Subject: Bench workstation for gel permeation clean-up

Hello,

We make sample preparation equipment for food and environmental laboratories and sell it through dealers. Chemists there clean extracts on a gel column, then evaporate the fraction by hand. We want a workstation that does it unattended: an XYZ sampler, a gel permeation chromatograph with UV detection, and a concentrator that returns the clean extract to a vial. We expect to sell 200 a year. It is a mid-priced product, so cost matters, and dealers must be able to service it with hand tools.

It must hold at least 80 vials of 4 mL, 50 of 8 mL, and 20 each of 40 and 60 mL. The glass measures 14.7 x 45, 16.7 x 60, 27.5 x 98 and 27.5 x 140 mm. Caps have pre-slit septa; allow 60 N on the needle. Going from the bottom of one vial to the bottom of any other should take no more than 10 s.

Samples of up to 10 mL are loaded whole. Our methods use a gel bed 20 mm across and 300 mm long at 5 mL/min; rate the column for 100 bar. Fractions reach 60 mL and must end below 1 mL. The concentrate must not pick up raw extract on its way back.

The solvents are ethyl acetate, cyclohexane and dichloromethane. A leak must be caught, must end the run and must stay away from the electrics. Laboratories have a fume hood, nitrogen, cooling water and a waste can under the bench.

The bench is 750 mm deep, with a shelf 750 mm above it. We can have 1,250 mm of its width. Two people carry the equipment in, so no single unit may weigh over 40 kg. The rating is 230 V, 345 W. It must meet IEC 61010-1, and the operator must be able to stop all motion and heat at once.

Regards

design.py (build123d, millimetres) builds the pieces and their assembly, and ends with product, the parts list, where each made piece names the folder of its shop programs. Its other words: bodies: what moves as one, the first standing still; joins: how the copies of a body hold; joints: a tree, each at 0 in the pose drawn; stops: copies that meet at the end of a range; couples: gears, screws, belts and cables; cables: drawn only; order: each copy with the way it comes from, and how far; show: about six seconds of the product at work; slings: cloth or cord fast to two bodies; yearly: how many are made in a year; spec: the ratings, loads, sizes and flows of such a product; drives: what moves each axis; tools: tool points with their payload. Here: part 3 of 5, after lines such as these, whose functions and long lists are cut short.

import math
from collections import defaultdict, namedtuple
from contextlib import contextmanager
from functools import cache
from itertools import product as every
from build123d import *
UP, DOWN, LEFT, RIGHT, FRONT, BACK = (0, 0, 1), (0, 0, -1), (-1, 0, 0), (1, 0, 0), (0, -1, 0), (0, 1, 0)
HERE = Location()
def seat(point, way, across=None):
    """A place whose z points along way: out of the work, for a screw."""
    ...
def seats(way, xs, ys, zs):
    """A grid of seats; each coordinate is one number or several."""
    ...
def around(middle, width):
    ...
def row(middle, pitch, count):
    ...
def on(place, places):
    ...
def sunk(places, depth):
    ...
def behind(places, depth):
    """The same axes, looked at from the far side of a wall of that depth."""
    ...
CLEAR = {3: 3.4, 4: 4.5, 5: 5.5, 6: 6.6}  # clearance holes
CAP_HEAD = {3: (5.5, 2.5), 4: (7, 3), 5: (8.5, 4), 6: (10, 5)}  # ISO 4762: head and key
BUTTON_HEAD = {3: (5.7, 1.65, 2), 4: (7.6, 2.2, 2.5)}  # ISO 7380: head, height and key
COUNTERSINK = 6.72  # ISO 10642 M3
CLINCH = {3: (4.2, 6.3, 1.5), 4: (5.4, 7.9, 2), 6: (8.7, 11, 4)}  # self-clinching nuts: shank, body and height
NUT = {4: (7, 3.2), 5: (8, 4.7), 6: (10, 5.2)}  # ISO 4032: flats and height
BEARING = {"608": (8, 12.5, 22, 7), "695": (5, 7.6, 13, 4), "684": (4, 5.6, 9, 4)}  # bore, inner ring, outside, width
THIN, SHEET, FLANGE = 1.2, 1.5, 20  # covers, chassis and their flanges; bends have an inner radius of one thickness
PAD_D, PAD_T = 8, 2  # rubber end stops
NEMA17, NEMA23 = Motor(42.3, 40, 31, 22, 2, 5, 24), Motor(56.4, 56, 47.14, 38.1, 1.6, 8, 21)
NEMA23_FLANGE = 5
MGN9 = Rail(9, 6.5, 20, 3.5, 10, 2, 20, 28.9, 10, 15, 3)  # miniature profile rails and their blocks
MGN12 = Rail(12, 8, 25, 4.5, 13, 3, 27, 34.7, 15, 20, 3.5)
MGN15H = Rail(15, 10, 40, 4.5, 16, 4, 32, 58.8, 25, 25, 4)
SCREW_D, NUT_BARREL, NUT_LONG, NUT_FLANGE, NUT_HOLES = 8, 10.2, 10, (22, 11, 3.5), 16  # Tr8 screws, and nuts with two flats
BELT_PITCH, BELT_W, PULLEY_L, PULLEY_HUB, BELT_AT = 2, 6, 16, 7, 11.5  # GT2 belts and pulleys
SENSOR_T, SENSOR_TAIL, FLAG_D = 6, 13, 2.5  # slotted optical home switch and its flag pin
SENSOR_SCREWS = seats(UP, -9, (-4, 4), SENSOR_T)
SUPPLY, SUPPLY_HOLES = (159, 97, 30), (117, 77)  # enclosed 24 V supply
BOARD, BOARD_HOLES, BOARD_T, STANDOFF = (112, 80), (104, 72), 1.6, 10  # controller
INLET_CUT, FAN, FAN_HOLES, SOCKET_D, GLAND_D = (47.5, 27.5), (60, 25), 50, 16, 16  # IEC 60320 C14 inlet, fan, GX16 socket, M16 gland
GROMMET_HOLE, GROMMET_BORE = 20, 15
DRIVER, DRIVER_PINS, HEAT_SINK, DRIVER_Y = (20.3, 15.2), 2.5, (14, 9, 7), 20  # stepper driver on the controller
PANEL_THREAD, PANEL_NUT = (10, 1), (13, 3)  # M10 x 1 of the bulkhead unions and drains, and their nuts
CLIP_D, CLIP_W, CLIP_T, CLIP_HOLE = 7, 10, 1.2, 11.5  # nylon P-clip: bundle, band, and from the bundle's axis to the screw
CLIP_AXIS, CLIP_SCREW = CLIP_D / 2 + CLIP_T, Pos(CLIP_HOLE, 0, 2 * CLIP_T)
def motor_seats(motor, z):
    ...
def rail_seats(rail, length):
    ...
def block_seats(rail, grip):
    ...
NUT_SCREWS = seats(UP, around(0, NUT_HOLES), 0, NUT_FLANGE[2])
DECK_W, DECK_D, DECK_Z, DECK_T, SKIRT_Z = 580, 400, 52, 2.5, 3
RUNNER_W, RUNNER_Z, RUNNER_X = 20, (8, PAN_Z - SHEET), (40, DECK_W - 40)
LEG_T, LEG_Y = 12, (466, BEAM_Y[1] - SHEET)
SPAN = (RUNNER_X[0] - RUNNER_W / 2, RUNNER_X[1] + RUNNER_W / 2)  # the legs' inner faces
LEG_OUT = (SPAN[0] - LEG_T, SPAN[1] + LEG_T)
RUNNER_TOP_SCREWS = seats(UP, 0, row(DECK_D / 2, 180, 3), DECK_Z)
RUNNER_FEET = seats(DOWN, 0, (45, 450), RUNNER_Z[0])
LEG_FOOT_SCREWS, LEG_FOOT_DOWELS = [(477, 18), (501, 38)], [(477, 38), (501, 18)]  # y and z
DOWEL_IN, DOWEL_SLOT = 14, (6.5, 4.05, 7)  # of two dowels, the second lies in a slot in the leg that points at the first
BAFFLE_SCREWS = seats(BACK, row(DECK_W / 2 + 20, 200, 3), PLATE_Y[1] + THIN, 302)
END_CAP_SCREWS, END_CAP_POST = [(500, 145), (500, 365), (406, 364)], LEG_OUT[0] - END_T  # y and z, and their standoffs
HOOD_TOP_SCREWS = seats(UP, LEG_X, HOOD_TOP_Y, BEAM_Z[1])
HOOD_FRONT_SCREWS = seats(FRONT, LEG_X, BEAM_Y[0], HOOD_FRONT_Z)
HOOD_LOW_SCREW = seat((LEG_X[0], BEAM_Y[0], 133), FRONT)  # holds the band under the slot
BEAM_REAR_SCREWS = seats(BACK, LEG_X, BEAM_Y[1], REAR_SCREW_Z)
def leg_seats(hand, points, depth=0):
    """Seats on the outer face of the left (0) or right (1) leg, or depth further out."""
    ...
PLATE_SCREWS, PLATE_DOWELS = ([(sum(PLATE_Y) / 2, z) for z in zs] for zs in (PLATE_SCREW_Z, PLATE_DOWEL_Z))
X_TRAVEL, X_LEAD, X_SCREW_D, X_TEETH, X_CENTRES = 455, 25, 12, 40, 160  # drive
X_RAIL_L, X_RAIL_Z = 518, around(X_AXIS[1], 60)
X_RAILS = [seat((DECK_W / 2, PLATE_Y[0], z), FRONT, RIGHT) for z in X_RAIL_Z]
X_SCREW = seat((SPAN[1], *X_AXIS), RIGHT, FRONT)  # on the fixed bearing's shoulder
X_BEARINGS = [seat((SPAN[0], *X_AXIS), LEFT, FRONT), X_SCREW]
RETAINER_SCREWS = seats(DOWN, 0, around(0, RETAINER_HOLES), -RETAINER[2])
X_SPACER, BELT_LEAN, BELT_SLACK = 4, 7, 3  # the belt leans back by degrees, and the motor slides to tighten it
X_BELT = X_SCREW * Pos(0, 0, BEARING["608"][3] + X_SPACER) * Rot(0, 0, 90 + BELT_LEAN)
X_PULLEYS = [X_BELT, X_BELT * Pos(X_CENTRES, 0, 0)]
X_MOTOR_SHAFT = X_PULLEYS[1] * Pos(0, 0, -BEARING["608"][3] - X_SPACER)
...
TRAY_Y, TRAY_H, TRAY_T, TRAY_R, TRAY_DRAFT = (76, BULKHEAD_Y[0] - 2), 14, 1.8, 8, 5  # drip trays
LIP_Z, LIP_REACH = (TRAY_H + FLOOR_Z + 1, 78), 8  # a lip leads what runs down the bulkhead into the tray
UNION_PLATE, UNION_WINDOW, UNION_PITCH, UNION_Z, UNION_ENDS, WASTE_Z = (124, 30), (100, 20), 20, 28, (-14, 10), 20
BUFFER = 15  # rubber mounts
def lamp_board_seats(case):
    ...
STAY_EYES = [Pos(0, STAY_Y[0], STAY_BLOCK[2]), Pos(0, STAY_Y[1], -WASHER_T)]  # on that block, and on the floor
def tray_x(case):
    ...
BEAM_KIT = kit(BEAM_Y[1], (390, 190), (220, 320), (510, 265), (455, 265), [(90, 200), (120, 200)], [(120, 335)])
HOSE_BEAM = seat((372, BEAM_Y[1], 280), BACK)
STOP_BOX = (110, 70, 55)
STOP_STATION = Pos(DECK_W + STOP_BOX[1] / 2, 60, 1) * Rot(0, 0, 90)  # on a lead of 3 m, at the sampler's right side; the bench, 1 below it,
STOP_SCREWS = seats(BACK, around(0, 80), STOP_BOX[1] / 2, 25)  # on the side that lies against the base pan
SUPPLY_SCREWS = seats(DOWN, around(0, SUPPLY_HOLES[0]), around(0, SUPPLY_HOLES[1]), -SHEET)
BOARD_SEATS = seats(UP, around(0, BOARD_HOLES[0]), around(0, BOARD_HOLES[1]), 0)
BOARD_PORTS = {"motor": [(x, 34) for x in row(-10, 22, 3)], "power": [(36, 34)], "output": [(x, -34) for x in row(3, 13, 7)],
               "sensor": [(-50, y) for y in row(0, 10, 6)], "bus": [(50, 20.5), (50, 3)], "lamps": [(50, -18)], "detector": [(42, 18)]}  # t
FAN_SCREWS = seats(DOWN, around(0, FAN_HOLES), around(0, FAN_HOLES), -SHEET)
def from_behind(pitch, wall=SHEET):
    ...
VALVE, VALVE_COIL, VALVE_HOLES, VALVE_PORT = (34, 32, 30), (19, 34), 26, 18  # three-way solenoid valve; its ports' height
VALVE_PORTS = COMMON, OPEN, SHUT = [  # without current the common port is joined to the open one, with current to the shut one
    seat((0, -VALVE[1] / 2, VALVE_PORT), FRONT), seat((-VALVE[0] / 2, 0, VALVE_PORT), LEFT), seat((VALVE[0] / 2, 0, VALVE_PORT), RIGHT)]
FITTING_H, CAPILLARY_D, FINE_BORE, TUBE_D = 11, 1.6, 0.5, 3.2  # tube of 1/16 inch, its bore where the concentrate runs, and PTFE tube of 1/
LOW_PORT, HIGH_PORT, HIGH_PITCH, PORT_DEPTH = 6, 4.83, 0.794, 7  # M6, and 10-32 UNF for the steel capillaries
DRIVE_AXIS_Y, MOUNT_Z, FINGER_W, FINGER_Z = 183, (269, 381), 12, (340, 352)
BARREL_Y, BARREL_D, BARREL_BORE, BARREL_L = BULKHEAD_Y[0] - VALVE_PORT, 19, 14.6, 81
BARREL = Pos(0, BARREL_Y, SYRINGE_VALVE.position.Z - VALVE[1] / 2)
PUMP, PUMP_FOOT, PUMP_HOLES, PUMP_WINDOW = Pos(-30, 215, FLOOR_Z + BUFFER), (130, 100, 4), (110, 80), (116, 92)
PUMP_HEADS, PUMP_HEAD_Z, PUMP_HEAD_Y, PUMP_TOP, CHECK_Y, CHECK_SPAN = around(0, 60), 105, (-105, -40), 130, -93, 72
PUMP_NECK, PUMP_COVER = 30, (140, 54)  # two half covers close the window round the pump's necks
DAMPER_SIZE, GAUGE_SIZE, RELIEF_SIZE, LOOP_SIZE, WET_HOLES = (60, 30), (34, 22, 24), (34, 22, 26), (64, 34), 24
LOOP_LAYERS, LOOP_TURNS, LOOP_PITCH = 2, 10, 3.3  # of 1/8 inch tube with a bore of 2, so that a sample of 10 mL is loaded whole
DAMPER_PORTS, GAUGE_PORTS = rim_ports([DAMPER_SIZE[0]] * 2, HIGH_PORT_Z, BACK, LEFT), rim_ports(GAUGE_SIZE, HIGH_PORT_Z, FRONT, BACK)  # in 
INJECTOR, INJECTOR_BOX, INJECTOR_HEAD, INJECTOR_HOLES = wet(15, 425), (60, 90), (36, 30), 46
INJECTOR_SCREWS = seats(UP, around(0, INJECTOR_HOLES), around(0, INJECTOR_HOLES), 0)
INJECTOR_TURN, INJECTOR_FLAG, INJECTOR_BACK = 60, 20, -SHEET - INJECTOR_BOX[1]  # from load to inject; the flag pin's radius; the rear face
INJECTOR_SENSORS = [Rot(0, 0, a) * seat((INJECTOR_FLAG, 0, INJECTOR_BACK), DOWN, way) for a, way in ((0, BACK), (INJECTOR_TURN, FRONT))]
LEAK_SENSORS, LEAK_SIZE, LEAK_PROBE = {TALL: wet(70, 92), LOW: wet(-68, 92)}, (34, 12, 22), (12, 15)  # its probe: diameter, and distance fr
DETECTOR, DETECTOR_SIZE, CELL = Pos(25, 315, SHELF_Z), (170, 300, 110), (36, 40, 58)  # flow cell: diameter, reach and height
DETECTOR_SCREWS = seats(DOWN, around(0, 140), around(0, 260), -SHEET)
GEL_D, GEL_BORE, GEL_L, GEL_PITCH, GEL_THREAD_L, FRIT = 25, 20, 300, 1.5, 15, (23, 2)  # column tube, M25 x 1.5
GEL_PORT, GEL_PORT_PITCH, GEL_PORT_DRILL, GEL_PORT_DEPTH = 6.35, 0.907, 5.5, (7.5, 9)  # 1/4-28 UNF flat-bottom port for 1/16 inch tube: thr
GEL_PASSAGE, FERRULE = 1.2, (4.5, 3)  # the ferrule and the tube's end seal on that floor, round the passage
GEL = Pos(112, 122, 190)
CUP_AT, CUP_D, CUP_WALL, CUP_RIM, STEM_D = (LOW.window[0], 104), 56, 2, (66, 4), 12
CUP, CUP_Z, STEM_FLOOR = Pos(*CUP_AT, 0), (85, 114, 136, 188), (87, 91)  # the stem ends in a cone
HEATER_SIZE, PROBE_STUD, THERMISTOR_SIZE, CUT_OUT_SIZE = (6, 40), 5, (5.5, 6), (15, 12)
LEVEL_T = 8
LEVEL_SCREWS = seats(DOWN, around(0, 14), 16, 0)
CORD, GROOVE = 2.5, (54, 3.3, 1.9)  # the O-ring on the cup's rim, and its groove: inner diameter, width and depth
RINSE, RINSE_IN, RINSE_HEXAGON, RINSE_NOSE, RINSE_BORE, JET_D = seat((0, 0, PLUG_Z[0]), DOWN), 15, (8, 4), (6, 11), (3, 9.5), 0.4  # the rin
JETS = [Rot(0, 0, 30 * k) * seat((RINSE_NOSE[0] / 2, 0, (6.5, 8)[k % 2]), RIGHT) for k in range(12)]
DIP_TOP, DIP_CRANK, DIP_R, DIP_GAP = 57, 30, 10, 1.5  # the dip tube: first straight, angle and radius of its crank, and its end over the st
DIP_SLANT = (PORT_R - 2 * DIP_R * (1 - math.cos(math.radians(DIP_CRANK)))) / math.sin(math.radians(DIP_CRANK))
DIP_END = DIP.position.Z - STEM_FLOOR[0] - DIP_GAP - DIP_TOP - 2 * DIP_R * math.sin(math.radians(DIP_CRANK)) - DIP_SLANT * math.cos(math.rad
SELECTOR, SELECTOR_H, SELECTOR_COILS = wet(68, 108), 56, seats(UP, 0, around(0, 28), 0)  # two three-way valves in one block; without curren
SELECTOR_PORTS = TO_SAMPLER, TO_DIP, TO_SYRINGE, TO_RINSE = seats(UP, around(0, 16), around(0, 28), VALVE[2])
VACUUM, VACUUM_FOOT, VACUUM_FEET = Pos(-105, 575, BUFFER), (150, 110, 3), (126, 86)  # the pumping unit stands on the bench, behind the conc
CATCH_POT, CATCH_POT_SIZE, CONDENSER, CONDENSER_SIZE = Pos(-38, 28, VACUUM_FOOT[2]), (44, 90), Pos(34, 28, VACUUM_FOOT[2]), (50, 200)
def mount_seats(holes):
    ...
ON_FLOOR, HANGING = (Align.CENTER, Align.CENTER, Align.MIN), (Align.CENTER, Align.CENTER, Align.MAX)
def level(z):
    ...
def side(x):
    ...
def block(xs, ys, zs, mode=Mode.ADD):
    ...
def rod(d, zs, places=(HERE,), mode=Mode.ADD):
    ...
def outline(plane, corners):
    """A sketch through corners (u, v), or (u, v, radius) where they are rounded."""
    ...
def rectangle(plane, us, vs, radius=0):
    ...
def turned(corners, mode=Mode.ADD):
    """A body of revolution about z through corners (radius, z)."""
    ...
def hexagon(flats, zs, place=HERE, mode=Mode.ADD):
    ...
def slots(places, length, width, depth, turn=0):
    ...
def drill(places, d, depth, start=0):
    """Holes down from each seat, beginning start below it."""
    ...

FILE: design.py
def make_rinse_needle():
    """At 1.3 mL/s its twelve jets leave at 0.9 m/s; they drop 3.5 on their way to the cup's wall, and strike it 14 apart."""
    r, nose, end = LOW_PORT / 2, RINSE_NOSE[0] / 2, RINSE_NOSE[1]
    with BuildPart() as needle:
        hexagon(RINSE_HEXAGON[0], (0, RINSE_HEXAGON[1]))
        turned([(0, -RINSE_IN), (r - 0.7, -RINSE_IN), (r, 0.7 - RINSE_IN), (r, -2), (r - 0.7, -2), (r - 0.7, 0), (nose, 0), (nose, end - 0.5), (nose - 0.5, end), (0, end)])
        rod(RINSE_BORE[0], (-RINSE_IN, RINSE_BORE[1]), mode=Mode.SUBTRACT)
        drill(JETS, JET_D, nose - RINSE_BORE[0] / 2 + 0.2)
    return needle.part


def make_dip_tube():
    """It draws the concentrate from the stem's tip, so the glass has no joint of its own."""
    with BuildPart() as tube:
        with BuildLine(Plane.XZ):
            path = Line((0, 0), (0, -DIP_TOP))
            for turn, length in ((-DIP_CRANK, DIP_SLANT), (DIP_CRANK, DIP_END)):
                arc = JernArc(path @ 1, path % 1, DIP_R, turn)
                path = Line(arc @ 1, arc @ 1 + (arc % 1) * length)
        with BuildSketch():
            Circle(CAPILLARY_D / 2)
            Circle(FINE_BORE / 2, mode=Mode.SUBTRACT)
        sweep()
    return tube.part


# ================================================================ bare circuit boards
def bare_board(size, holes):
    with BuildPart() as board:
        extrude(rectangle(Plane.XY, around(0, size[0]), around(0, size[1]), 2), BOARD_T)
        drill([Pos(at.position.X, at.position.Y, BOARD_T) for at in holes], 3.2, BOARD_T)
    return board.part


def lamp_board_size(case):
    return LAMP_PITCH * (case.lamps - 1) + 16, LAMP_BOARD_Y[1] - LAMP_BOARD_Y[0]


@cache
def make_controller_board():
    return bare_board(BOARD, BOARD_SEATS)


def make_head_board():
    return bare_board(HEAD_BOARD_SIZE, HEAD_BOARD_SCREWS)


def make_cabinet_lamp_board():
    return bare_board(lamp_board_size(TALL), lamp_board_seats(TALL))


def make_concentrator_lamp_board():
    return bare_board(lamp_board_size(LOW), lamp_board_seats(LOW))


# ================================================================ bought: fasteners
def shank(d, length):
    turned([(0, -length), (d / 2 - 0.35, -length), (d / 2, 0.35 - length), (d / 2, 0), (0, 0)])


@cache
def cap_screw(d, length):
    head, key = CAP_HEAD[d]
    with BuildPart() as screw:
        shank(d, length)
        rod(head, (0, d))
        hexagon(key, (d * 0.45, d), mode=Mode.SUBTRACT)
    return screw.part


@cache
def button_screw(d, length):
    head, height, key = BUTTON_HEAD[d]
    with BuildPart() as screw:
        shank(d, length)
        turned([(0, 0), (head / 2, 0), (head / 2, height * 0.4), (key * 0.65, height), (0, height)])
        hexagon(key, (height * 0.35, height), mode=Mode.SUBTRACT)
    return screw.part


@cache
def countersunk_screw(length):
    with BuildPart() as screw:
        shank(3, length)
        Cone(1.5, COUNTERSINK / 2, (COUNTERSINK - 3) / 2, align=HANGING)
        hexagon(2, (-1.1, 0), mode=Mode.SUBTRACT)
    return screw.part


@cache
def nut(d, flats=None, height=None):
    flats, height = NUT.get(d, (flats, height))
    with BuildPart() as part:
        hexagon(flats, (0, height))
        rod(d, (0, height), mode=Mode.SUBTRACT)
    return part.part


@cache
def lock_nut():
    with BuildPart() as part:
        hexagon(NUT[5][0], (0, NUT[5][1]))
        rod(7.5, (0, 6.2))
        rod(5, (0, 6.2), mode=Mode.SUBTRACT)
    return part.part


@cache
def dome_nut():
    with BuildPart() as part:
        hexagon(NUT[4][0], (0, NUT[4][1]))
        turned([(0, 0), (3.25, 0), (3.25, 8, 3.2), (0, 8)])
        rod(4, (0, 5.8), mode=Mode.SUBTRACT)
    return part.part


@cache
def clinch_nut(d):
    hole, body, height = CLINCH[d]
    with BuildPart() as part:
        rod(hole, (-0.9, 0))
        rod(body, (0, height))
        rod(d, (-0.9, height), mode=Mode.SUBTRACT)
    return part.part


@cache
def ring(bore, d, length):
    """A washer, spacer, standoff, disc or bearing ring that stands on z = 0."""
    with BuildPart() as part:
        rod(d, (0, length))
        if bore:
            rod(bore, (0, length), mode=Mode.SUBTRACT)
    return part.part


def inner_ring(name):
    return ring(*BEARING[name][:2], BEARING[name][3])


def outer_ring(name):
    return ring(*BEARING[name][1:])


@cache
def dowel(d, length):
    with BuildPart() as pin:
        rod(d, (0, length))
        chamfer(pin.edges().filter_by(GeomType.CIRCLE), 0.2)
    return pin.part


def set_screw(d, length):
    with BuildPart() as screw:
        shank(d, length)
        hexagon(d / 2, (-2, 0), mode=Mode.SUBTRACT)
    return screw.part


@cache
def hex_standoff(length):
    with BuildPart() as post:
        hexagon(5.5, (0, length))
        shank(3, 5)
        rod(3, (max(1, length - 7), length), mode=Mode.SUBTRACT)
    return post.part


@cache
def stop_pad():
    with BuildPart() as pad:
        Cone(PAD_D * 0.42, PAD_D / 2, PAD_T, align=HANGING)
    return pad.part


@cache
def stud_foot(d, height, stud):
    """A rubber foot whose M6 stud points to -z."""
    with BuildPart() as foot:
        turned([(0, 0), (d / 2, 0), (d / 2, height, 1.5), (0, height)])
        shank(6, stud)
    return foot.part


@cache
def rubber_mount():
    with BuildPart() as mount:
        rod(BUFFER, (-BUFFER, 0))
        drill([HERE, seat((0, 0, -BUFFER), DOWN)], 4, 5.5)
    return mount.part


@cache
def grommet():
    r, lip = GROMMET_HOLE / 2, GROMMET_HOLE / 2 + 2
    with BuildPart() as part:
        turned([(GROMMET_BORE / 2, 2), (lip, 2), (lip, 0), (r, 0), (r, -SHEET), (lip, -SHEET), (lip, -SHEET - 2), (GROMMET_BORE / 2, -SHEET - 2)])
    return part.part


def cable_bush():
    bore, hole, collar = BUSH
    with BuildPart() as part:
        turned([(bore / 2, 0.6), (collar / 2, 0.6), (collar / 2, 0), (hole / 2 + 0.1, 0), (hole / 2 + 0.1, -6), (bore / 2, -6)])
    return part.part


@cache
def gland():
    with BuildPart() as part:
        rod(GLAND_D, (-8, 7))
        hexagon(19, (0, 3.5))
        hexagon(19, (6, 19))
        turned([(0, 19), (9.5, 19), (7, 25), (0, 25)])
        rod(HOSE_D + 0.4, (-8, 25), mode=Mode.SUBTRACT)
    return part.part


@cache
def fitting(d, bore, reach=6, nose=(5, FITTING_H)):
    """A tube fitting, its thread toward -z; the sealing ring under its hexagon is drawn with it."""
    with BuildPart() as part:
        shank(d, reach)
        hexagon(8, (0, 5))
        rod(nose[0], (5, nose[1]))
        rod(bore, (-reach, nose[1]), mode=Mode.SUBTRACT)
    return part.part


def column_fitting():
    """A male nut, and the ferrule that it presses onto the port's floor."""
    floor, heel = -GEL_PORT_DEPTH[1], FERRULE[1] - GEL_PORT_DEPTH[1]
    with BuildPart() as part:
        rod(FERRULE[0], (floor, heel))
        rod(GEL_PORT, (heel, FITTING_H - 7))
        hexagon(8, (FITTING_H - 7, FITTING_H))
        rod(CAPILLARY_D, (floor, FITTING_H), mode=Mode.SUBTRACT)
    return part.part


def bulkhead_union():
    with BuildPart() as part:
        rod(PANEL_THREAD[0], (-9, 0))
        hexagon(PANEL_NUT[0], (0, 4))
        rod(8, UNION_ENDS)  # its two compression nuts
        rod(TUBE_D, UNION_ENDS, mode=Mode.SUBTRACT)
    return part.part


def tray_drain_fitting():
    r = PANEL_THREAD[0] / 2
    with BuildPart() as part:
        turned([(3, 1), (9, 1), (9, 0), (r, 0), (r, -8), (3, -8), (3, -15), (2, -15), (2, -3)])
    return part.part


@cache
def drip_lip(case):
    (x0, x1), y, (low, high) = tray_x(case), BULKHEAD_Y[0], LIP_Z
    with BuildPart() as lip:
        extrude(outline(side(x0 + 5), [(y, high), (y - 1, high - 1), (y - 1, low + 3.5), (y - LIP_REACH, low + 1), (y - LIP_REACH, low), (y, low + 2.5)]), x1 - x0 - 10, dir=RIGHT)
    return lip.part


@cache
def p_clip():
    axis = [seat((0, 0, CLIP_AXIS), BACK)]
    with BuildPart() as clip:
        rod(2 * CLIP_AXIS, around(0, CLIP_W), axis)
        extrude(rectangle(Plane.XY, (0, CLIP_HOLE + 5), around(0, CLIP_W), 1), 2 * CLIP_T)
        rod(CLIP_D, around(0, CLIP_W), axis, Mode.SUBTRACT)
        drill([CLIP_SCREW], 4.4, 2 * CLIP_T)
    return clip.part


@cache
def lanyard():
    """It lies in a loop while the door is shut, and comes taut when it is open."""
    door, floor = (eye.position + Vector(0, 0, EYE_T / 2) for eye in STAY_EYES)
    pivot = Vector(PIVOT[0] - STAY_X, PIVOT[1])
    taut, radius = ((door - pivot).rotate(Axis.Z, -DOOR_OPENS) + pivot - floor).length, (door - floor).length / 2
    leg, rim = Vector(-(taut - math.pi * radius) / 2, 0), Vector(-3, 0)
    with BuildPart() as rope:
        with BuildLine():
            Line(door + rim, door + leg)
            ThreePointArc(door + leg, (door + floor) / 2 + leg - Vector(radius, 0), floor + leg)
            Line(floor + leg, floor + rim)
        with BuildSketch(Plane(door + rim, z_dir=LEFT)):
            Circle(ROPE_D / 2)
        sweep()
        rod(8, (0, EYE_T), STAY_EYES)
        rod(4.3, (0, EYE_T), STAY_EYES, Mode.SUBTRACT)
    return rope.part


# ================================================================ bought: guides and drives
def rail_section(rail, play):
    w, waist, h = rail.w / 2 + play, rail.w * 0.42 + play, rail.h
    half = [(w, -play), (w, h * 0.45), (waist, h * 0.58), (waist, h * 0.68), (w, h * 0.8), (w, h + play)]
    return outline(Plane.YZ, half + [(-y, z) for y, z in reversed(half)])


@cache
def profile_rail(rail, length):
    with BuildPart() as bar:
        extrude(rail_section(rail, 0), length / 2, both=True)
        drill(rail_seats(rail, length), 3.5, rail.h)
        drill(rail_seats(rail, length), 6, rail.sink, -rail.sink)
    return bar.part


@cache
def rail_block(rail):
    with BuildPart() as carriage:
        block(around(0, rail.long * 0.65), around(0, rail.wide), (rail.gap, rail.top))
        block(around(0, rail.long), around(0, rail.wide - 0.8), (rail.gap, rail.top - 0.5))
        extrude(rail_section(rail, 0.15), rail.long, both=True, mode=Mode.SUBTRACT)
        drill(block_seats(rail, 0), 3, rail.deep)
    return carriage.part


@cache
def stepper(motor, shaft):
    half = motor.side / 2
    with BuildPart() as case:
        block((-half, half), (-half, half), (-motor.length, 0))
        chamfer(case.edges().filter_by(Axis.Z), 4)
        rod(motor.pilot, (0, motor.boss))
        rod(shaft + 0.2, (-7, motor.boss), mode=Mode.SUBTRACT)
        if motor is NEMA23:  # through holes in the flange, with room behind them for the heads
            drill(motor_seats(motor, 0), 5.1, NEMA23_FLANGE)
            drill(motor_seats(motor, 0), 9.6, motor.length, NEMA23_FLANGE)
            for x, y in every((-1, 1), (-1, 1)):
                block(sorted((x * motor.pitch / 2, x * half)), sorted((y * motor.pitch / 2, y * half)), (-motor.length, -NEMA23_FLANGE), Mode.SUBTRACT)
        else:
            drill(motor_seats(motor, 0), 3, 4.5)
        block((-8, 8), (-half, 7 - half), (-motor.length, 8 - motor.length), Mode.SUBTRACT)  # socket for the leads' plug
    return case.part


def flat(d, zs):
    block((d / 2 - 0.5, d), (-d, d), zs, Mode.SUBTRACT)


@cache
def motor_shaft(motor):
    with BuildPart() as shaft:
        rod(motor.shaft, (-6.8, motor.reach))
        flat(motor.shaft, (motor.reach - 16, motor.reach))
    return shaft.part


def motor_screw(length):
    """The Tr8 screw that is a stepper's own shaft, with a journal at its far end."""
    with BuildPart() as screw:
        rod(SCREW_D, (-6.8, length - 1))
        rod(BEARING["684"][0], (0, length + 5))
    return screw.part


def x_screw():
    span, end = SPAN[1] - SPAN[0], BEARING["608"][3] + X_SPACER
    with BuildPart() as screw:
        rod(X_SCREW_D, (1 - span, 0))
        rod(BEARING["608"][0], (-span - 8, end + PULLEY_L - 1))
        flat(BEARING["608"][0], (end, end + PULLEY_L))
    return screw.part


def z_screw():
    height = COLUMN_Z[1] - COLUMN_Z[0]
    with BuildPart() as screw:
        rod(SCREW_D, (POCKET_Z[0] + 1 - COLUMN_Z[1], -BEARING["695"][3]))
        rod(BEARING["684"][0], (-height - BEARING["684"][3], 10 - height))
        rod(BEARING["695"][0], (-10, Z_SPACER + PULLEY_L))
        flat(BEARING["695"][0], (Z_SPACER, Z_SPACER + PULLEY_L))
    return screw.part


def x_nut():
    d, flats, t = X_NUT_FLANGE
    with BuildPart() as part:
        rod(d, (0, t))
        block((-d, d), around(0, flats), (0, t), Mode.INTERSECT)
        rod(X_NUT_BARREL[0], (-X_NUT_BARREL[1], 0))
        rod(X_SCREW_D + 0.1, (-X_NUT_BARREL[1], t), mode=Mode.SUBTRACT)
        drill(X_NUT_HOLES, CLEAR[3], t)
    return part.part


@cache
def tr8_nut():
    d, flats, t = NUT_FLANGE
    with BuildPart() as part:
        rod(d, (0, t))
        block((-d, d), around(0, flats), (0, t), Mode.INTERSECT)
        rod(NUT_BARREL, (-NUT_LONG, 0))
        rod(SCREW_D + 0.1, (-NUT_LONG, t), mode=Mode.SUBTRACT)
        drill(NUT_SCREWS, 3.5, t)
    return part.part


def pitch_radius(teeth):
    return teeth * BELT_PITCH / (2 * math.pi)


def set_screw_seat(bore):
    return seat((bore / 2 - 0.5, 0, PULLEY_HUB / 2), RIGHT)


@cache
def pulley(teeth, bore, hub):
    tip, low = pitch_radius(teeth) - 0.254, PULLEY_HUB + 1
    with BuildPart() as wheel:
        with BuildSketch(level(low)):
            Circle(tip)
            with PolarLocations(tip, teeth, start_angle=180 / teeth):
                Polygon((0.3, 0.75), (-0.75, 0.45), (-0.75, -0.45), (0.3, -0.75), align=None, mode=Mode.SUBTRACT)
        extrude(amount=BELT_W + 1)
        rod(hub, (0, PULLEY_HUB))
        for z in (PULLEY_HUB, PULLEY_L - 1):
            rod(round(2 * tip + 3.4), (z, z + 1))
        rod(bore, (0, PULLEY_L), mode=Mode.SUBTRACT)
        rod(3, (0, hub), [set_screw_seat(bore)], Mode.SUBTRACT)
    return wheel.part


@cache
def pulley_set_screw(bore):
    with BuildPart() as screw:
        rod(3, (0, 5), [set_screw_seat(bore)])
        hexagon(1.5, (3, 5), set_screw_seat(bore), Mode.SUBTRACT)
    return screw.part


def belt(teeth, centres):
    """A closed GT2 belt round two equal pulleys, at the origin and at x = centres."""
    r = pitch_radius(teeth)

    def point(s, h):
        half, s = divmod(s, centres + math.pi * r)
        turn = max(s - centres, 0) / r
        x, y = min(s, centres) + (r + h) * math.sin(turn), (r + h) * math.cos(turn)
        return (centres - x, -y) if half else (x, y)

    tooth = [(-0.6, -0.24), (-0.35, -0.93), (0.35, -0.93), (0.6, -0.24)]
    with BuildPart() as loop:
        with BuildSketch(level(BELT_AT - BELT_W / 2)):
            with Locations((centres / 2, 0)):
                SlotCenterToCenter(centres, 2 * (r + 0.38))
            Polygon(*[point((k + 0.5) * BELT_PITCH + u, h) for k in range(teeth + centres) for u, h in tooth][::-1], align=None, mode=Mode.SUBTRACT)
        extrude(amount=BELT_W)
    return loop.part


@cache
def home_sensor():
    with BuildPart() as fork:
        block((-SENSOR_TAIL, 3), (-6.7, 6.7), (0, SENSOR_T))
        block((-3, 3), (-3, 3), (0, SENSOR_T), Mode.SUBTRACT)
        drill(SENSOR_SCREWS, 3.2, SENSOR_T)
    return fork.part


# ================================================================ bought: electrics
@cache
def power_supply():
    length, width, height = SUPPLY
    with BuildPart() as case:
        block(around(0, length), around(0, width), (0, height))
        block((length / 2 - 17, length / 2), around(0, width), (8, height), Mode.SUBTRACT)
        block((length / 2 - 15, length / 2 - 3), around(0, 68), (8, 18))  # terminal strip
        for v in row(0, 9.5, 7):
            rod(6, (18, 20), [Pos(length / 2 - 9, v)])
        block((length / 2 - 17, length / 2 - 3), (5, 34), (18, 22))  # the cover over its three mains terminals
        slots([seat((x, 0, height), UP, BACK) for x in row(-10, 10, 11)], 70, 4, 1)
        drill(SUPPLY_SCREWS, 3, 4, SHEET)
    return case.part


@cache
def mains_inlet():
    """Drawn from the panel's inner face; it snaps in from outside."""
    w, h = (v - 0.4 for v in INLET_CUT)
    with BuildPart() as inlet:
        extrude(rectangle(level(-SHEET - 3), around(0, w + 4.4), around(0, h + 4), 2), 3)
        extrude(rectangle(level(-SHEET), around(0, w), around(0, h), 1.5), 22)
        extrude(outline(Plane.YZ, [(-h / 2 - 0.7, 0), (h / 2 + 0.7, 0), (h / 2, 5), (-h / 2, 5)]), 5, both=True)  # barbs
        extrude(outline(level(-SHEET - 3), [(-22, -12), (-10, -12), (-6, -7), (-6, 7), (-10, 12), (-22, 12)]), 16, dir=UP, mode=Mode.SUBTRACT)
        block((8, 20), (-9, 9), (-SHEET - 6, -SHEET))  # rocker
        for v in (-7, 0, 7):
            block((-16, -12), around(v, 2), (-2, 28))  # pins, which end as tabs inside
    return inlet.part


@cache
def bus_socket():
    with BuildPart() as socket:
        rod(SOCKET_D, (-11.5, 7.5))
        rod(19, (0, 2.5))
        rod(13.2, (-11.5, -2), mode=Mode.SUBTRACT)
    return socket.part


@cache
def bus_plug():
    with BuildPart() as plug:
        turned([(0, -2), (6.5, -2), (6.5, -11.5), (8, -11.5), (8, -5.5), (9.2, -5.5), (9.2, -17), (7.5, -17), (7.5, -33), (5, -39), (0, -39)])
    return plug.part


def stepper_driver():
    """A carrier on two pin strips, under a finned heat sink."""
    (length, width), (sink_l, sink_w, sink_h), top = DRIVER, HEAT_SINK, DRIVER_PINS + BOARD_T
    with BuildPart() as driver:
        block(around(0, length), around(0, width), (DRIVER_PINS, top))
        for y in around(0, width - 2.5):
            block(around(0, length), around(y, 2.5), (0, DRIVER_PINS))
        block(around(0, sink_l), around(0, sink_w), (top, top + sink_h))
        for y in row(0, 2.6, 3):
            block(around(0, sink_l), around(y, 1.6), (top + 2, top + sink_h), Mode.SUBTRACT)
    return driver.part


def stop_station():
    length, width, height = STOP_BOX
    with BuildPart() as station:
        extrude(rectangle(Plane.XY, around(0, length), around(0, width), 6), height)
        rod(22, (0, 12), seats(UP, around(0, 50), 0, height))  # the stop button's stem, and the reset button
        rod(40, (12, 26), seats(UP, -25, 0, height))
        drill(STOP_SCREWS, 4, 8)
    return station.part


def heat_probe(stud, d, height):
    """The thermistor or the cut-out, on its stud."""
    with BuildPart() as probe:
        shank(stud, PROBE_STUD)
        hexagon(d, (0, height))
    return probe.part


def leak_sensor():
    (d, reach), drop = LEAK_PROBE, LEAK_SENSORS[LOW].position.Z - FLOOR_Z - TRAY_T - 0.3
    with BuildPart() as sensor:
        add(port_block(LEAK_SIZE, (7, (-8, 0))))
        rod(d, (0, drop), [seat((0, 0, reach), FRONT)])
    return sensor.part


@cache
def fan():
    size, depth = FAN
    with BuildPart() as frame:
        extrude(rectangle(Plane.XY, around(0, size), around(0, size), 4), depth)
        rod(size - 3, (0, depth), mode=Mode.SUBTRACT)
        rod(26, (0, depth - 2))
        block(around(0, size - 1), (-2, 2), (0, 2))
        with PolarLocations(19, 7):
            with Locations((0, 0, depth / 2)):
                Box(16, 16, 1, rotation=(50, 0, 0))
        drill(FAN_SCREWS, 4, 10, SHEET)
    return frame.part


@cache
def ring_terminal():
    with BuildPart() as lug:
        rod(8, (0, 0.8))
        block((0, 16), (-2, 2), (0, 0.8))
        block((8, 16), (-2, 2), (0, 4))
        rod(4.3, (0, 0.8), mode=Mode.SUBTRACT)
    return lug.part


@cache
def light_pipe():
    with BuildPart() as pipe:
        rod(LAMP_D, (-5, 0))
        turned([(0, 0), (2.2, 0), (2.2, 0.3), (1.2, 0.8), (0, 0.8)])
    return pipe.part


# ================================================================ bought: wet parts and glass
@cache
def solenoid_valve():
    w, h, depth = VALVE
    with BuildPart() as valve:
        extrude(rectangle(Plane.XY, around(0, w), around(0, h), 2), depth)
        rod(VALVE_COIL[0], (-VALVE_COIL[1], 0))
        drill(from_behind(VALVE_HOLES, 0), 3, 8)
        drill(VALVE_PORTS, LOW_PORT, PORT_DEPTH)
    return valve.part


def selector_valve():
    with BuildPart() as valve:
        extrude(rectangle(Plane.XY, around(0, VALVE[0]), around(0, SELECTOR_H), 2), VALVE[2])
        rod(VALVE_COIL[0], (-VALVE_COIL[1], 0), SELECTOR_COILS)
        drill(from_behind(VALVE_HOLES, 0), 3, 8)
        drill(SELECTOR_PORTS, LOW_PORT, PORT_DEPTH)
    return valve.part


def collection_valve():
    foot, _, top = COLLECTOR_Z
    with BuildPart() as valve:
        extrude(rectangle(level(foot), COLLECTOR_X, around(0, COLLECTOR_H), 1), top - foot)
        extrude(rectangle(Plane.XY, around(0, -2 * COLLECTOR_X[0]), around(0, COLLECTOR_H), 1), foot)
        rod(COLLECTOR_COIL[0], (0, COLLECTOR_COIL[1]), [COLLECTOR_TOP])
        drill(COLLECTOR_SCREWS, CLEAR[3], top)
        drill(COLLECTOR_PORTS, LOW_PORT, PORT_DEPTH)
    return valve.part


def syringe_barrel():
    with BuildPart() as barrel:
        rod(BARREL_D, (-BARREL_L, 0))
        rod(6, (0, 6))
        rod(BARREL_BORE, (-BARREL_L, -6), mode=Mode.SUBTRACT)
        rod(1.6, (-6, 6), mode=Mode.SUBTRACT)
    return barrel.part


def syringe_plunger():
    length = BARREL.position.Z - FINGER_Z[1] - 7
    with BuildPart() as plunger:
        rod(10, (0, 7))
        rod(6, (0, length))
        rod(BARREL_BORE - 0.05, (length - 8, length))
        rod(3, (0, 5.5), mode=Mode.SUBTRACT)
    return plunger.part


def metering_pump():
    """Foot, upright stepper, cam housing, and two plunger heads with a check valve below and above."""
    length, axes = PUMP_HEAD_Y[1] - PUMP_HEAD_Y[0], seats(FRONT, PUMP_HEADS, PUMP_HEAD_Y[1], PUMP_HEAD_Z)
    with BuildPart() as pump:
        extrude(rectangle(Plane.XY, around(0, PUMP_FOOT[0]), around(0, PUMP_FOOT[1]), 5), PUMP_FOOT[2])
        extrude(rectangle(Plane.XY, around(0, 57), around(0, 57), 6), 80)
        extrude(rectangle(level(80), around(0, 100), (PUMP_HEAD_Y[1], 34), 5), PUMP_TOP - 80)
        block((-6, 6), (24, 34), (PUMP_TOP, PUMP_TOP + 12))  # the disc's light gate
        rod(PUMP_NECK, (0, length - 30), axes)
        rod(38, (length - 30, length), axes)
        for x in PUMP_HEADS:
            hexagon(12, around(0, CHECK_SPAN), Pos(x, CHECK_Y, PUMP_HEAD_Z))
        rod(7, (0, 4), seats(FRONT, [x + dx for x in PUMP_HEADS for dx in (-12, 12)], PUMP_HEAD_Y[0], PUMP_HEAD_Z))
        rod(8.2, (PUMP_TOP - 10, PUMP_TOP), mode=Mode.SUBTRACT)
        drill(sunk(mount_seats(PUMP_HOLES), -PUMP_FOOT[2]), CLEAR[4], PUMP_FOOT[2])
    return pump.part


def pump_rotor():
    with BuildPart() as rotor:
        rod(8, (-9.8, 8))
        rod(44, (5, 6.5))
        block((12, 22), (-1.5, 1.5), (5, 6.5), Mode.SUBTRACT)
    return rotor.part


def damper():
    with BuildPart() as part:
        turned([(0, 0), (DAMPER_SIZE[0] / 2, 0), (DAMPER_SIZE[0] / 2, DAMPER_SIZE[1], 3), (0, DAMPER_SIZE[1])])
        drill(from_behind(WET_HOLES, 0), 4, 8)
        drill(DAMPER_PORTS, HIGH_PORT, PORT_DEPTH)
    return part.part


def port_block(size, stem, ports=(), d=LOW_PORT):
    """A sensor, whose stem points to -z, or a valve with its knob or spring housing on +z."""
    with BuildPart() as part:
        extrude(rectangle(Plane.XY, around(0, size[0]), around(0, size[1]), 2), size[2])
        rod(*stem)
        drill(from_behind(WET_HOLES, 0), 4, 8)
        if ports:
            drill(ports, d, PORT_DEPTH)
    return part.part


def sample_loop():
    d, length = LOOP_SIZE
    core = d - 2 * LOOP_LAYERS * TUBE_D
    with BuildPart() as spool:
        rod(core, (0, length))
        for layer, z in every(range(LOOP_LAYERS), row(length / 2, LOOP_PITCH, LOOP_TURNS)):
            r = core / 2 + (layer + 1) * TUBE_D
            turned([(r - 4, z - 1.6), (r, z - 1.6, 1.5), (r, z + 1.6, 1.5), (r - 4, z + 1.6)])
        rod(core - 7.6, (10, length), mode=Mode.SUBTRACT)
        drill(from_behind(WET_HOLES, 0), 4, 8)
    return spool.part


INJECTOR_PORTS = [Rot(0, 0, a) * Pos(11, 0, INJECTOR_HEAD[1] + 6) for a in range(0, 360, 60)]


def injection_valve():
    size, length = INJECTOR_BOX
    with BuildPart() as valve:
        extrude(rectangle(level(-SHEET), around(0, size), around(0, size), 4), -length)
        rod(INJECTOR_HEAD[0], (-SHEET, INJECTOR_HEAD[1]))
        rod(6.5, (-6, 0), INJECTOR_PORTS)
        drill(INJECTOR_SCREWS, 4, 8, SHEET)
        rod(8.2, (INJECTOR_BACK, 10 - length), mode=Mode.SUBTRACT)
        for place in INJECTOR_SENSORS:
            drill(on(place, SENSOR_SCREWS), 3, 6, SENSOR_T)
    return valve.part


def injection_rotor():
    arm = (INJECTOR_BACK - SENSOR_T - 4, INJECTOR_BACK - SENSOR_T - 2)
    with BuildPart() as rotor:
        rod(8, (arm[0] - 1, INJECTOR_BACK + 11.3))
        block((0, INJECTOR_FLAG + 3), (-3, 3), arm)
        rod(FLAG_D, (arm[1], INJECTOR_BACK - 1), [Pos(INJECTOR_FLAG, 0)])  # the flag, which stands in one light gate at load and in the other at inject
    return rotor.part


def detector():
    w, d, h = DETECTOR_SIZE
    with BuildPart() as unit:
        extrude(rectangle(Plane.XY, around(0, w), around(0, d), 4), h)
        rod(CELL[0], (0, CELL[1]), [seat((0, -d / 2, CELL[2]), FRONT)])
        slots([seat((0, y, h), UP, RIGHT) for y in row(80, 10, 10)], 100, 4, 1)
        drill(DETECTOR_SCREWS, 4, 8, SHEET)
    return unit.part


@cache
def pipe_clip():
    reach = BULKHEAD_Y[0] - GEL.position.Y
    axis = [seat((0, 0, reach), BACK)]
    with BuildPart() as clip:
        block((-8, 8), (-7, 7), (0, reach - 10))
        rod(GEL_D + 3, (-7, 7), axis)
        rod(GEL_D, (-7, 7), axis, Mode.SUBTRACT)
        block((-11.8, 11.8), (-7, 7), (reach, reach + GEL_D), Mode.SUBTRACT)
        drill([seat((0, 0, 0), DOWN)], 4, 8)
    return clip.part


def glass_cup():
    (z0, z1, z2, z3), r, stem, t = CUP_Z, CUP_D / 2, STEM_D / 2, CUP_WALL
    with BuildPart() as cup:
        turned([(0, z0), (stem, z0, 3), (stem, z1, 6), (r, z2, 10), (r, z3 - CUP_RIM[1]), (CUP_RIM[0] / 2, z3 - CUP_RIM[1]), (CUP_RIM[0] / 2, z3),
                (r - t, z3), (r - t, z2 + 0.8, 8), (stem - t, z1 + 0.8, 8), (stem - t, STEM_FLOOR[1]), (0, STEM_FLOOR[0])])
    return cup.part


def o_ring():
    with BuildPart() as seal:
        Torus((GROOVE[0] + CORD) / 2, CORD / 2)
    return seal.part


def level_sensor():
    with BuildPart() as fork:
        block((-13, 13), (-6, 21), (0, LEVEL_T))
        block(around(0, STEM_D + 2), (-6, STEM_D / 2 + 1), (0, LEVEL_T), Mode.SUBTRACT)
        drill(LEVEL_SCREWS, CLEAR[3], LEVEL_T)
    return fork.part


BARB = (7, 12)
PUMP_BARBS, POT_BARBS = seats(UP, (8, 32), -26, 78), on(CATCH_POT, seats(UP, around(0, 20), 0, CATCH_POT_SIZE[1]))
CONDENSER_BARBS = [seat((CONDENSER_SIZE[0] / 2, 0, z), RIGHT) for z in (30, 70, 150, 175)] + [Pos(0, 0, CONDENSER_SIZE[1])]  # drain, vapour, water in and out, vent


def vacuum_pump():
    """The pumping unit's foot plate, with the diaphragm pump and the catch pot on its intake."""
    with BuildPart() as pump:
        extrude(rectangle(Plane.XY, around(0, VACUUM_FOOT[0]), around(0, VACUUM_FOOT[1]), 5), VACUUM_FOOT[2])
        rod(BUFFER, (-BUFFER, 0), mount_seats(VACUUM_FEET))
        block((-5, 45), (-51, -1), (0, 62))  # crankcase
        extrude(rectangle(level(62), (-7, 47), (-53, 1), 4), 16)  # diaphragm head
        rod(42, (0, 58), [seat((-5, -26, 28), LEFT)])  # motor
        rod(CATCH_POT_SIZE[0], (0, CATCH_POT_SIZE[1]), [CATCH_POT])
        rod(BARB[0], (0, BARB[1]), PUMP_BARBS + POT_BARBS)
    return pump.part


def condenser():
    d, height = CONDENSER_SIZE
    with BuildPart() as trap:
        turned([(0, 0), (d / 2, 0), (d / 2, height, 12), (0, height)])
        rod(BARB[0], (-1, BARB[1]), CONDENSER_BARBS)
    return trap.part


@cache
def window_glass(case):
    spans = [around(0, v + 2 * GLASS_LAP) for v in case.window[2:]]
    with BuildPart() as pane:
        extrude(rectangle(Plane.XY, *spans, 3), GLASS_T)
    return pane.part


@cache
def vial_glass(vial):
    r, neck, shoulder, t = vial.d / 2, vial.cap / 2 - 1.5, vial.h - vial.cap_h, VIAL_WALL
    with BuildPart() as glass:
        turned([(0, 0), (r, 0), (r, shoulder - 1.5), (neck, shoulder), (neck, vial.h), (neck - t, vial.h), (neck - t, shoulder - 0.5), (r - t, shoulder - 2), (r - t, t), (0, t)])
    return glass.part


@cache
def vial_cap(vial):
    """An open-topped screw cap with its pre-slit septum."""
    r, top, window, slit = vial.cap / 2, vial.h + VIAL_CAP_TOP, vial.cap * 0.22, NEEDLE_D / 2 + 0.1
    with BuildPart() as cap:
        turned([(slit, vial.h), (r - 1.5, vial.h), (r - 1.5, top - vial.cap_h), (r, top - vial.cap_h), (r, top - 0.6), (r - 0.6, top), (window, top), (window, top - 0.8), (slit, top - 0.8)])
    return cap.part


# ================================================================ the order of assembly, which also books each copy's place, body and joins
PLACES, BODIES, JOINS, STEPS = defaultdict(list), defaultdict(list), [], [[]]


def xyz(v):
    return [round(c, 4) + 0 for c in v]


def axis_of(place):
    return xyz(Plane(place).z_dir)


def book(piece, places, body="frame"):
    """The names of further copies of a piece."""
    places = places if isinstance(places, list) else [places]
    names = [f"{piece}-{len(PLACES[piece]) + k + 1}" for k in range(len(places))]
    PLACES[piece] += places
    BODIES[body] += names
    return names


def step(names, way=None, travel=0, **more):
    STEPS[-1].append({"put": names, **({"from": xyz(way), "travel": travel} if way else {}), **more})


def join(names, other, kind):
    JOINS.extend([name, other, kind] for name in names)

def put(piece, places, way=None, travel=60, body="frame", held=None):
    """Copies that come in together; the first one's name is returned."""
    names = book(piece, places, body)
    step(names, way, travel)
    if held:
        join(names, *held)
    return names[0]


def insert(piece, places, body="frame", held=None, travel=30, side=1):
    """Screws, nuts and pins, each along its own axis."""
    ways = defaultdict(list)
    for at in places:
        ways[tuple(side * c for c in axis_of(at))].append(at)
    for way, same in ways.items():
        put(piece, same, way, travel, body, held)


def unit(parts, way=None, travel=60):
    """The parts (piece, place, body) of something that is bought as one."""
    names = [book(*part)[0] for part in parts]
    step(names, way, travel)
    return names


@contextmanager
def group(name, way=None, travel=0, **more):
    """What is built aside and then brought in as one."""
    STEPS.append([])
    yield
    steps = STEPS.pop()
    STEPS[-1].append({"group": name, "steps": steps})
    step(["@" + name], way, travel, **more)


def clinch(sheet, d, places, grip):
    insert(f"Clinch nut M{d}", behind(places, grip), held=(sheet, "press"), travel=8)


def fit_rail(name, rail, place, block_place, screw, way, fixed, moving):
    """A rail with its block, which is pushed aside for the screws that it covers."""
    _, carriage = unit([(f"{name} rail", place, fixed), (f"{name} rail block", block_place, moving)], way)
    screws = on(place, rail_seats(*rail))
    covered = [at for at in screws if abs((block_place.inverse() * at).position.X) < rail[0].long / 2 + 3]
    insert(screw, [at for at in screws if at not in covered], fixed)
    aside = (place.position - block_place.position).normalized() * (rail[0].long + 6)
    step(book(screw, covered, fixed), way, 30, aside={carriage: xyz(aside)})


def fit_bearing(size, place, way, fixed, turning, housing=None):
    """A ball bearing; one without a retainer is pressed into its housing."""
    outer, inner = unit([(f"Bearing {size} outer ring", place, fixed), (f"Bearing {size} inner ring", place, turning)], way, 35)
    if housing:
        join([outer], housing, "press")
        join([inner], f"{turning}-1", "press")  # a push fit on the journal, so that this end can float


def fit_sensor(place, body="frame"):
    put("Home sensor", place, axis_of(place), 20, body)
    insert("Button screw M3x10", on(place, SENSOR_SCREWS), body)


def fit_pads(places, on_piece, body="frame"):
    insert("Stop pad", places, body, (on_piece, "glue"), 10, -1)


def fit_belt(name, places, belt_place, body):
    for place, turning in zip(places, (f"{name} screw", f"{name} motor shaft")):
        unit([(f"{name} pulley", place, turning), (f"{name} pulley set screw", place, turning)], axis_of(place), 30)
    step(book(f"{name} belt", belt_place, body), in_place="wound")


def fit_electrics(panel, kit, frame):
    """Supply, controller, inlet, earth stud, bus sockets and fan on a rear panel."""
    insert("Standoff M3x10", sunk(on(frame * kit.board, BOARD_SEATS), SHEET), held=(panel, "press"), side=-1)
    insert("Earth stud", sunk([frame * kit.earth], SHEET), held=(panel, "press"), side=-1)  # on bare metal, as are the screws that bond the other panels
    put("Ring terminal", frame * kit.earth, FRONT, 20)
    insert("Spring washer", sunk([frame * kit.earth], -WASHER_T))
    insert("Nut M4", sunk([frame * kit.earth], -WASHER_T - 0.9))
    put("Mains inlet", frame * kit.inlet, BACK, held=(panel, "snap"))
    insert("Bus socket", on(frame, kit.sockets))
    insert("Bus socket nut", behind(on(frame, kit.sockets), SHEET))
    put("Power supply", frame * kit.supply, FRONT)
    insert("Button screw M3x5", on(frame * kit.supply, SUPPLY_SCREWS))
    board = frame * kit.board * Pos(0, 0, STANDOFF - SHEET)
    with group(f"{panel} controller", FRONT, 60):
        controller = put("Controller board", board)
        put("Stepper driver", [board * Pos(x, DRIVER_Y, BOARD_T) for x, _ in BOARD_PORTS["motor"]], FRONT, 20, held=(controller, "solder"))
    insert("Button screw M3x6", sunk(on(board, BOARD_SEATS), -BOARD_T))
    for place in on(frame, kit.fans):
        put("Fan", place, FRONT)
        insert("Button screw M4x10", on(place, FAN_SCREWS))


# Every screw on a motor, rail, nut or pulley is set with medium thread locker.
def build_leg(hand):
    way = (LEFT, RIGHT)[hand]
    with group(f"leg {hand + 1}", way, 80):
        upright = put(("Left leg", "Right leg")[hand], HERE)
        fit_bearing("608", X_BEARINGS[hand], -Vector(way), "frame", "X screw")
        put("Bearing retainer", X_BEARINGS[hand], -Vector(way), 20)
        insert("Button screw M3x10", on(X_BEARINGS[hand], RETAINER_SCREWS))
        fit_pads([X_PADS[hand]], upright)
    insert("Cap screw M6x30", leg_seats(hand, LEG_FOOT_SCREWS), travel=40)


def build_beam():
    put("Base pan", HERE)
    runners = [Pos(x, 0) for x in RUNNER_X]
    for hand, place in enumerate(runners):
        runner = put("Runner", place, DOWN)
        insert("Dowel 4x20", sunk(leg_seats(hand, LEG_FOOT_DOWELS), LEG_T + DOWEL_IN), held=(runner, "press"))
    put("Deck", HERE, UP)
    insert("Button screw M4x12", [at for runner in runners for at in on(runner, RUNNER_TOP_SCREWS)])
    insert("Rubber foot", [at for runner in runners for at in on(runner, RUNNER_FEET)])
    build_leg(0)
    with group("beam plate", RIGHT, 40):
        plate = put("Beam plate", HERE)
        insert("Dowel 4x20", sunk(leg_seats(0, PLATE_DOWELS) + leg_seats(1, PLATE_DOWELS), LEG_T + DOWEL_IN), held=(plate, "press"))
        for rail, carriage in zip(X_RAILS, X_BLOCKS):
            fit_rail("X", (MGN15H, X_RAIL_L), rail, ARM * carriage, "Cap screw M3x12", FRONT, "frame", "arm")
        fit_sensor(X_SENSOR)
        put("Baffle", HERE, BACK)
        insert("Button screw M3x6", BAFFLE_SCREWS)
    insert("Cap screw M5x20", leg_seats(0, PLATE_SCREWS))
    with group("X carriage", path=[[10, 0, 0], [0, -100, 0]]):
        carriage = put("X carriage", ARM, body="arm")
        insert("Dowel 2.5x20", sunk([ARM * X_FLAG], 7), "arm", (carriage, "press"))
        insert("Dowel 4x16", sunk([ARM * SPINE_DOWEL], 16), "arm", (carriage, "press"))
        unit([("Y motor", ARM * Y_MOTOR, "arm"), ("Y screw", ARM * Y_MOTOR, "Y screw")], BACK, 440)
        insert("Cap screw M3x8", on(ARM, Y_MOTOR_SCREWS), "arm")
        insert("Cable clip", [ARM * MOVING_CLIP], "arm")
        insert("Button screw M4x10", [ARM * MOVING_CLIP * CLIP_SCREW], "arm")
    insert("Cap screw M3x8", on(ARM, X_BLOCK_SCREWS), "arm")
    insert("Cap screw M3x30", on(ARM, X_BRIDGE_SCREWS), "arm", travel=50)
    with group("X screw", RIGHT, 60):
        put("Nut block", ARM, body="arm")
        unit([("X nut", ARM * X_NUT, "arm"), ("X screw", X_BELT * Pos(0, 0, -BEARING["608"][3] - X_SPACER), "X screw")], RIGHT, 80)
        insert("Cap screw M3x12", on(ARM * X_NUT, X_NUT_HOLES), "arm")
    insert("Cap screw M4x30", on(ARM, NUT_BLOCK_SCREWS), "arm", travel=40)
    build_leg(1)
    insert("Cap screw M5x20", leg_seats(1, PLATE_SCREWS))
    unit([("X motor", X_MOTOR, "frame"), ("X motor shaft", X_MOTOR_SHAFT, "X motor shaft")], LEFT, 40)
    insert("Cap screw M5x25", X_MOTOR_SCREWS, travel=120)
    insert("Washer M5", behind(X_MOTOR_SCREWS, NEMA23_FLANGE + LEG_T))
    insert("Lock nut M5", behind(X_MOTOR_SCREWS, NEMA23_FLANGE + LEG_T + 1))
    put("X spacer", X_SCREW * Pos(0, 0, BEARING["608"][3]), RIGHT, 30, "X screw")
    fit_belt("X", X_PULLEYS, X_BELT, "frame")


def build_arm():
    with group("arm", FRONT, 430):
        spine = put("Arm spine", ARM, body="arm")
        fit_rail("Y", (MGN12, Y_RAIL_L), ARM * Y_RAIL, ARM * Y_BLOCK, "Cap screw M3x8", UP, "arm", "head")
        fit_sensor(ARM * Y_SENSOR, "arm")
        fit_pads([ARM * Y_PADS[1]], spine, "arm")
        with group("Y carriage", UP, 40):
            rider = put("Y carriage", ARM, body="head")
            insert("Dowel 3x16", sunk(on(ARM, BRACKET_DOWELS), 17), "head", (rider, "press"))
            insert("Dowel 2.5x20", sunk([ARM * Y_FLAG], 6), "head", (rider, "press"))
            put("Y nut", ARM * Y_NUT, BACK, 30, "head")
            insert("Cap screw M3x10", on(ARM * Y_NUT, NUT_SCREWS), "head")
        insert("Cap screw M3x10", on(ARM, Y_BLOCK_SCREWS), "head")
        put("Arm sleeve", ARM, FRONT, 400, "arm")
        with group("arm cap", FRONT, 30):
            cap = put("Arm cap", ARM, body="arm")
            fit_bearing("684", ARM * Y_BEARING * Pos(0, 0, -BEARING["684"][3]), BACK, "arm", "Y screw", cap)
            fit_pads([ARM * Y_PADS[0]], cap, "arm")
        insert("Button screw M3x12", on(ARM, ARM_CAP_SCREWS), "arm")
        insert("Button screw M3x8", on(ARM, SLEEVE_SCREWS), "arm")
    insert("Cap screw M4x30", on(ARM, SPINE_SCREWS), "arm", travel=40)
    put("Hood", HERE, RIGHT, DECK_W + 10)  # for service it comes off the same way, past arm and head, once the right end cap is off
    insert("Button screw M3x8", [*HOOD_TOP_SCREWS, HOOD_LOW_SCREW])
    insert("Black screw M4x8", HOOD_FRONT_SCREWS)


def build_column():
    column = put("Z column", ARM, body="head")
    insert("Dowel 3x12", sunk(on(ARM, COLUMN_DOWELS), BRACKET_T + 6), "head", (column, "press"))
    fit_pads(on(ARM, Z_PADS), column, "head")
    fit_rail("Z", (MGN9, Z_RAIL_L), ARM * Z_RAIL, ARM * Z_BLOCK, "Cap screw M3x8", RIGHT, "head", "needle")
    with group("Z slide", RIGHT, 30):
        slide = put("Z slide", ARM, body="needle")
        put("Z nut", ARM * Z_NUT, UP, 30, "needle")
        insert("Cap screw M3x10", on(ARM * Z_NUT, NUT_SCREWS), "needle")
    insert("Button screw M3x6", on(ARM, Z_BLOCK_SCREWS), "needle")
    insert("Dowel 2.5x30", sunk([ARM * Z_FLAG], 7), "needle", (slide, "press"), 40)
    put("Z screw", ARM * Z_BELT * Pos(0, 0, -Z_SPACER), UP, 230, "Z screw")
    fit_bearing("695", ARM * Z_SCREW * Pos(0, 0, -BEARING["695"][3]), UP, "head", "Z screw")
    with group("top plate", UP, 60):
        plate = put("Top plate", ARM, body="head")
        insert("Cable bush", [ARM * Z_BUSH], "head", (plate, "press"))
        unit([("Z motor", ARM * Z_MOTOR, "head"), ("Z motor shaft", ARM * Z_MOTOR_SHAFT, "Z motor shaft")], DOWN, 40)
        insert("Button screw M3x10", on(ARM, Z_MOTOR_SCREWS), "head")
        fit_sensor(ARM * Z_SENSOR, "head")
    insert("Button screw M3x12", on(ARM, TOP_PLATE_SCREWS), "head")
    put("Z spacer", ARM * Z_SCREW, UP, 35, "Z screw")
    fit_belt("Z", on(ARM, Z_PULLEYS), ARM * Z_BELT, "head")
    put("Column cover", ARM, RIGHT, 20, "head")
    insert("Button screw M3x6", on(ARM, SIDE_COVER_SCREWS), "head")
    put("Needle holder", ARM, RIGHT, 20, "needle")
    insert("Cap screw M3x16", on(ARM, HOLDER_SCREWS), "needle")
    with group("stripper foot", DOWN, 20):
        foot = put("Stripper foot", ARM, body="head")
        fit_bearing("684", ARM * Z_LOW_BEARING * Pos(0, 0, -BEARING["684"][3]), UP, "head", "Z screw", foot)
    insert("Cap screw M3x12", on(ARM, FOOT_SCREWS), "head")
    with group("collection valve", BACK, 30):
        put("Collection valve", ARM * COLLECTOR, body="head")
        insert("Tube fitting", on(ARM * COLLECTOR, COLLECTOR_PORTS[:2]), "head")
        insert("Fine fitting", on(ARM * COLLECTOR, COLLECTOR_PORTS[2:]), "head")
    insert("Cap screw M3x25", on(ARM * COLLECTOR, COLLECTOR_SCREWS), "head")


def build_head():
    put("Head bracket", ARM, UP, body="head")
    insert("Cap screw M3x12", on(ARM, BRACKET_SCREWS), "head")
    with group("column", RIGHT, 100):
        build_column()
    insert("Cap screw M4x12", on(ARM, COLUMN_SCREWS), "head")
    insert("Hexagon standoff M3x6", sunk(on(ARM * HEAD_BOARD, HEAD_BOARD_SCREWS), BOARD_T + HEAD_SPACER), "head")
    put("Head board", ARM * HEAD_BOARD, UP, 30, "head")
    insert("Button screw M3x6", on(ARM * HEAD_BOARD, HEAD_BOARD_SCREWS), "head")
    with group("head cover", LEFT, 80):
        cover = put("Head cover", ARM, body="head")
        insert("Cable bush", [ARM * COLLECTOR_BUSH], "head", (cover, "press"))
        insert("Cable gland", [ARM * HOSE_HEAD], "head")
        insert("Gland nut", behind([ARM * HOSE_HEAD], HEAD_WALL), "head", travel=50)
    insert("Black screw M3x8", on(ARM, HEAD_COVER_SCREWS), "head")
    put("Head cap", ARM, UP, body="head")
    insert("Cap screw M3x20", on(ARM, HEAD_CAP_SCREWS), "head")
    with group("needle", UP, 240):
        hub = put("Needle hub", ARM * HUB, body="needle")
        put("Needle", ARM * Pos(*NEEDLE_AT, NEEDLE_Z[0]), DOWN, 30, "needle", (hub, "solder"))
    insert("Long fitting", [ARM * HUB_TOP], "needle")


def close_sampler():
    with group("beam rear panel", BACK, 150):
        panel = put("Beam rear panel", HERE)
        fit_electrics(panel, BEAM_KIT, HERE)
        insert("Clip stud", sunk([FIXED_CLIP * CLIP_SCREW], 2 * CLIP_T + SHEET), held=(panel, "press"), side=-1)
        insert("Cable clip", [FIXED_CLIP], travel=20)
        insert("Nut M4", [FIXED_CLIP * CLIP_SCREW], travel=20)
        insert("Cable gland", [HOSE_BEAM])
        insert("Gland nut", behind([HOSE_BEAM], SHEET))
    insert("Button screw M3x8", BEAM_REAR_SCREWS)
    insert("Bus plug", BEAM_KIT.sockets[:1], side=-1)
    for hand, name in enumerate(("Left end cap", "Right end cap")):
        insert("Hexagon standoff M3x16", leg_seats(hand, END_CAP_SCREWS))
        put(name, HERE, (LEFT, RIGHT)[hand], 30)
        insert("Button screw M3x6", leg_seats(hand, END_CAP_SCREWS, LEG_OUT[0]))
    with group("wash block", UP, 40):
        put("Wash block", WASH)
        insert("Drain fitting", [WASH * WASH_DRAIN])
    insert("Button screw M4x16", on(WASH, WASH_SCREWS))
    put("Stop station", STOP_STATION, RIGHT, 100)
    step(book("Button screw M4x8", sunk(on(STOP_STATION, STOP_SCREWS), -SHEET)), path=[[-12, 0, 0], [0, 0, -60]])  # from under the base pan


RACK_PIECES = {4: ("Long", "Short", 90), 8: ("Long", "Short", 60), 40: ("Middle", "Middle", 24), 60: ("Short", "Long", 24)}


def build_rack(place, millilitres):
    vial, (legs, posts, holes) = VIALS[millilitres], RACK_PIECES[millilitres]
    corners = lambda z: on(place * Pos(0, 0, z), POST_SEATS)
    with group(f"rack {millilitres} mL", UP, 200):
        floor = put("Rack floor", place * Pos(0, 0, vial.floor))
        put(f"{legs} rack leg", corners(0), DOWN, 20, held=("Deck-1", "rests"))
        for z in (vial.floor, (vial.floor + RACK_H) / 2):
            insert(f"{posts} rack post", corners(z))
            put(f"Rack plate {holes}", place * Pos(0, 0, z + post_length(vial) + RACK_T), UP, 20)
        insert("Dome nut M4", corners(RACK_H))
    spots = on(place * Pos(0, 0, vial.floor), vial_seats(vial))
    vials = book(f"Vial {millilitres} mL", spots)
    step(vials + book(f"Vial cap {millilitres} mL", spots), UP, 150)
    join(vials, floor, "rests")


def fit_valve(place):
    put("Solenoid valve", place, FRONT)
    insert("Button screw M3x8", on(place, from_behind(VALVE_HOLES)))
    insert("Tube fitting", on(place, VALVE_PORTS), travel=10)


def fit_wet(name, place, ports=(), fittings="Tube fitting"):
    put(name, place, FRONT)
    insert(fittings, on(place, ports), travel=10)
    insert("Button screw M4x8", on(place, from_behind(WET_HOLES)))
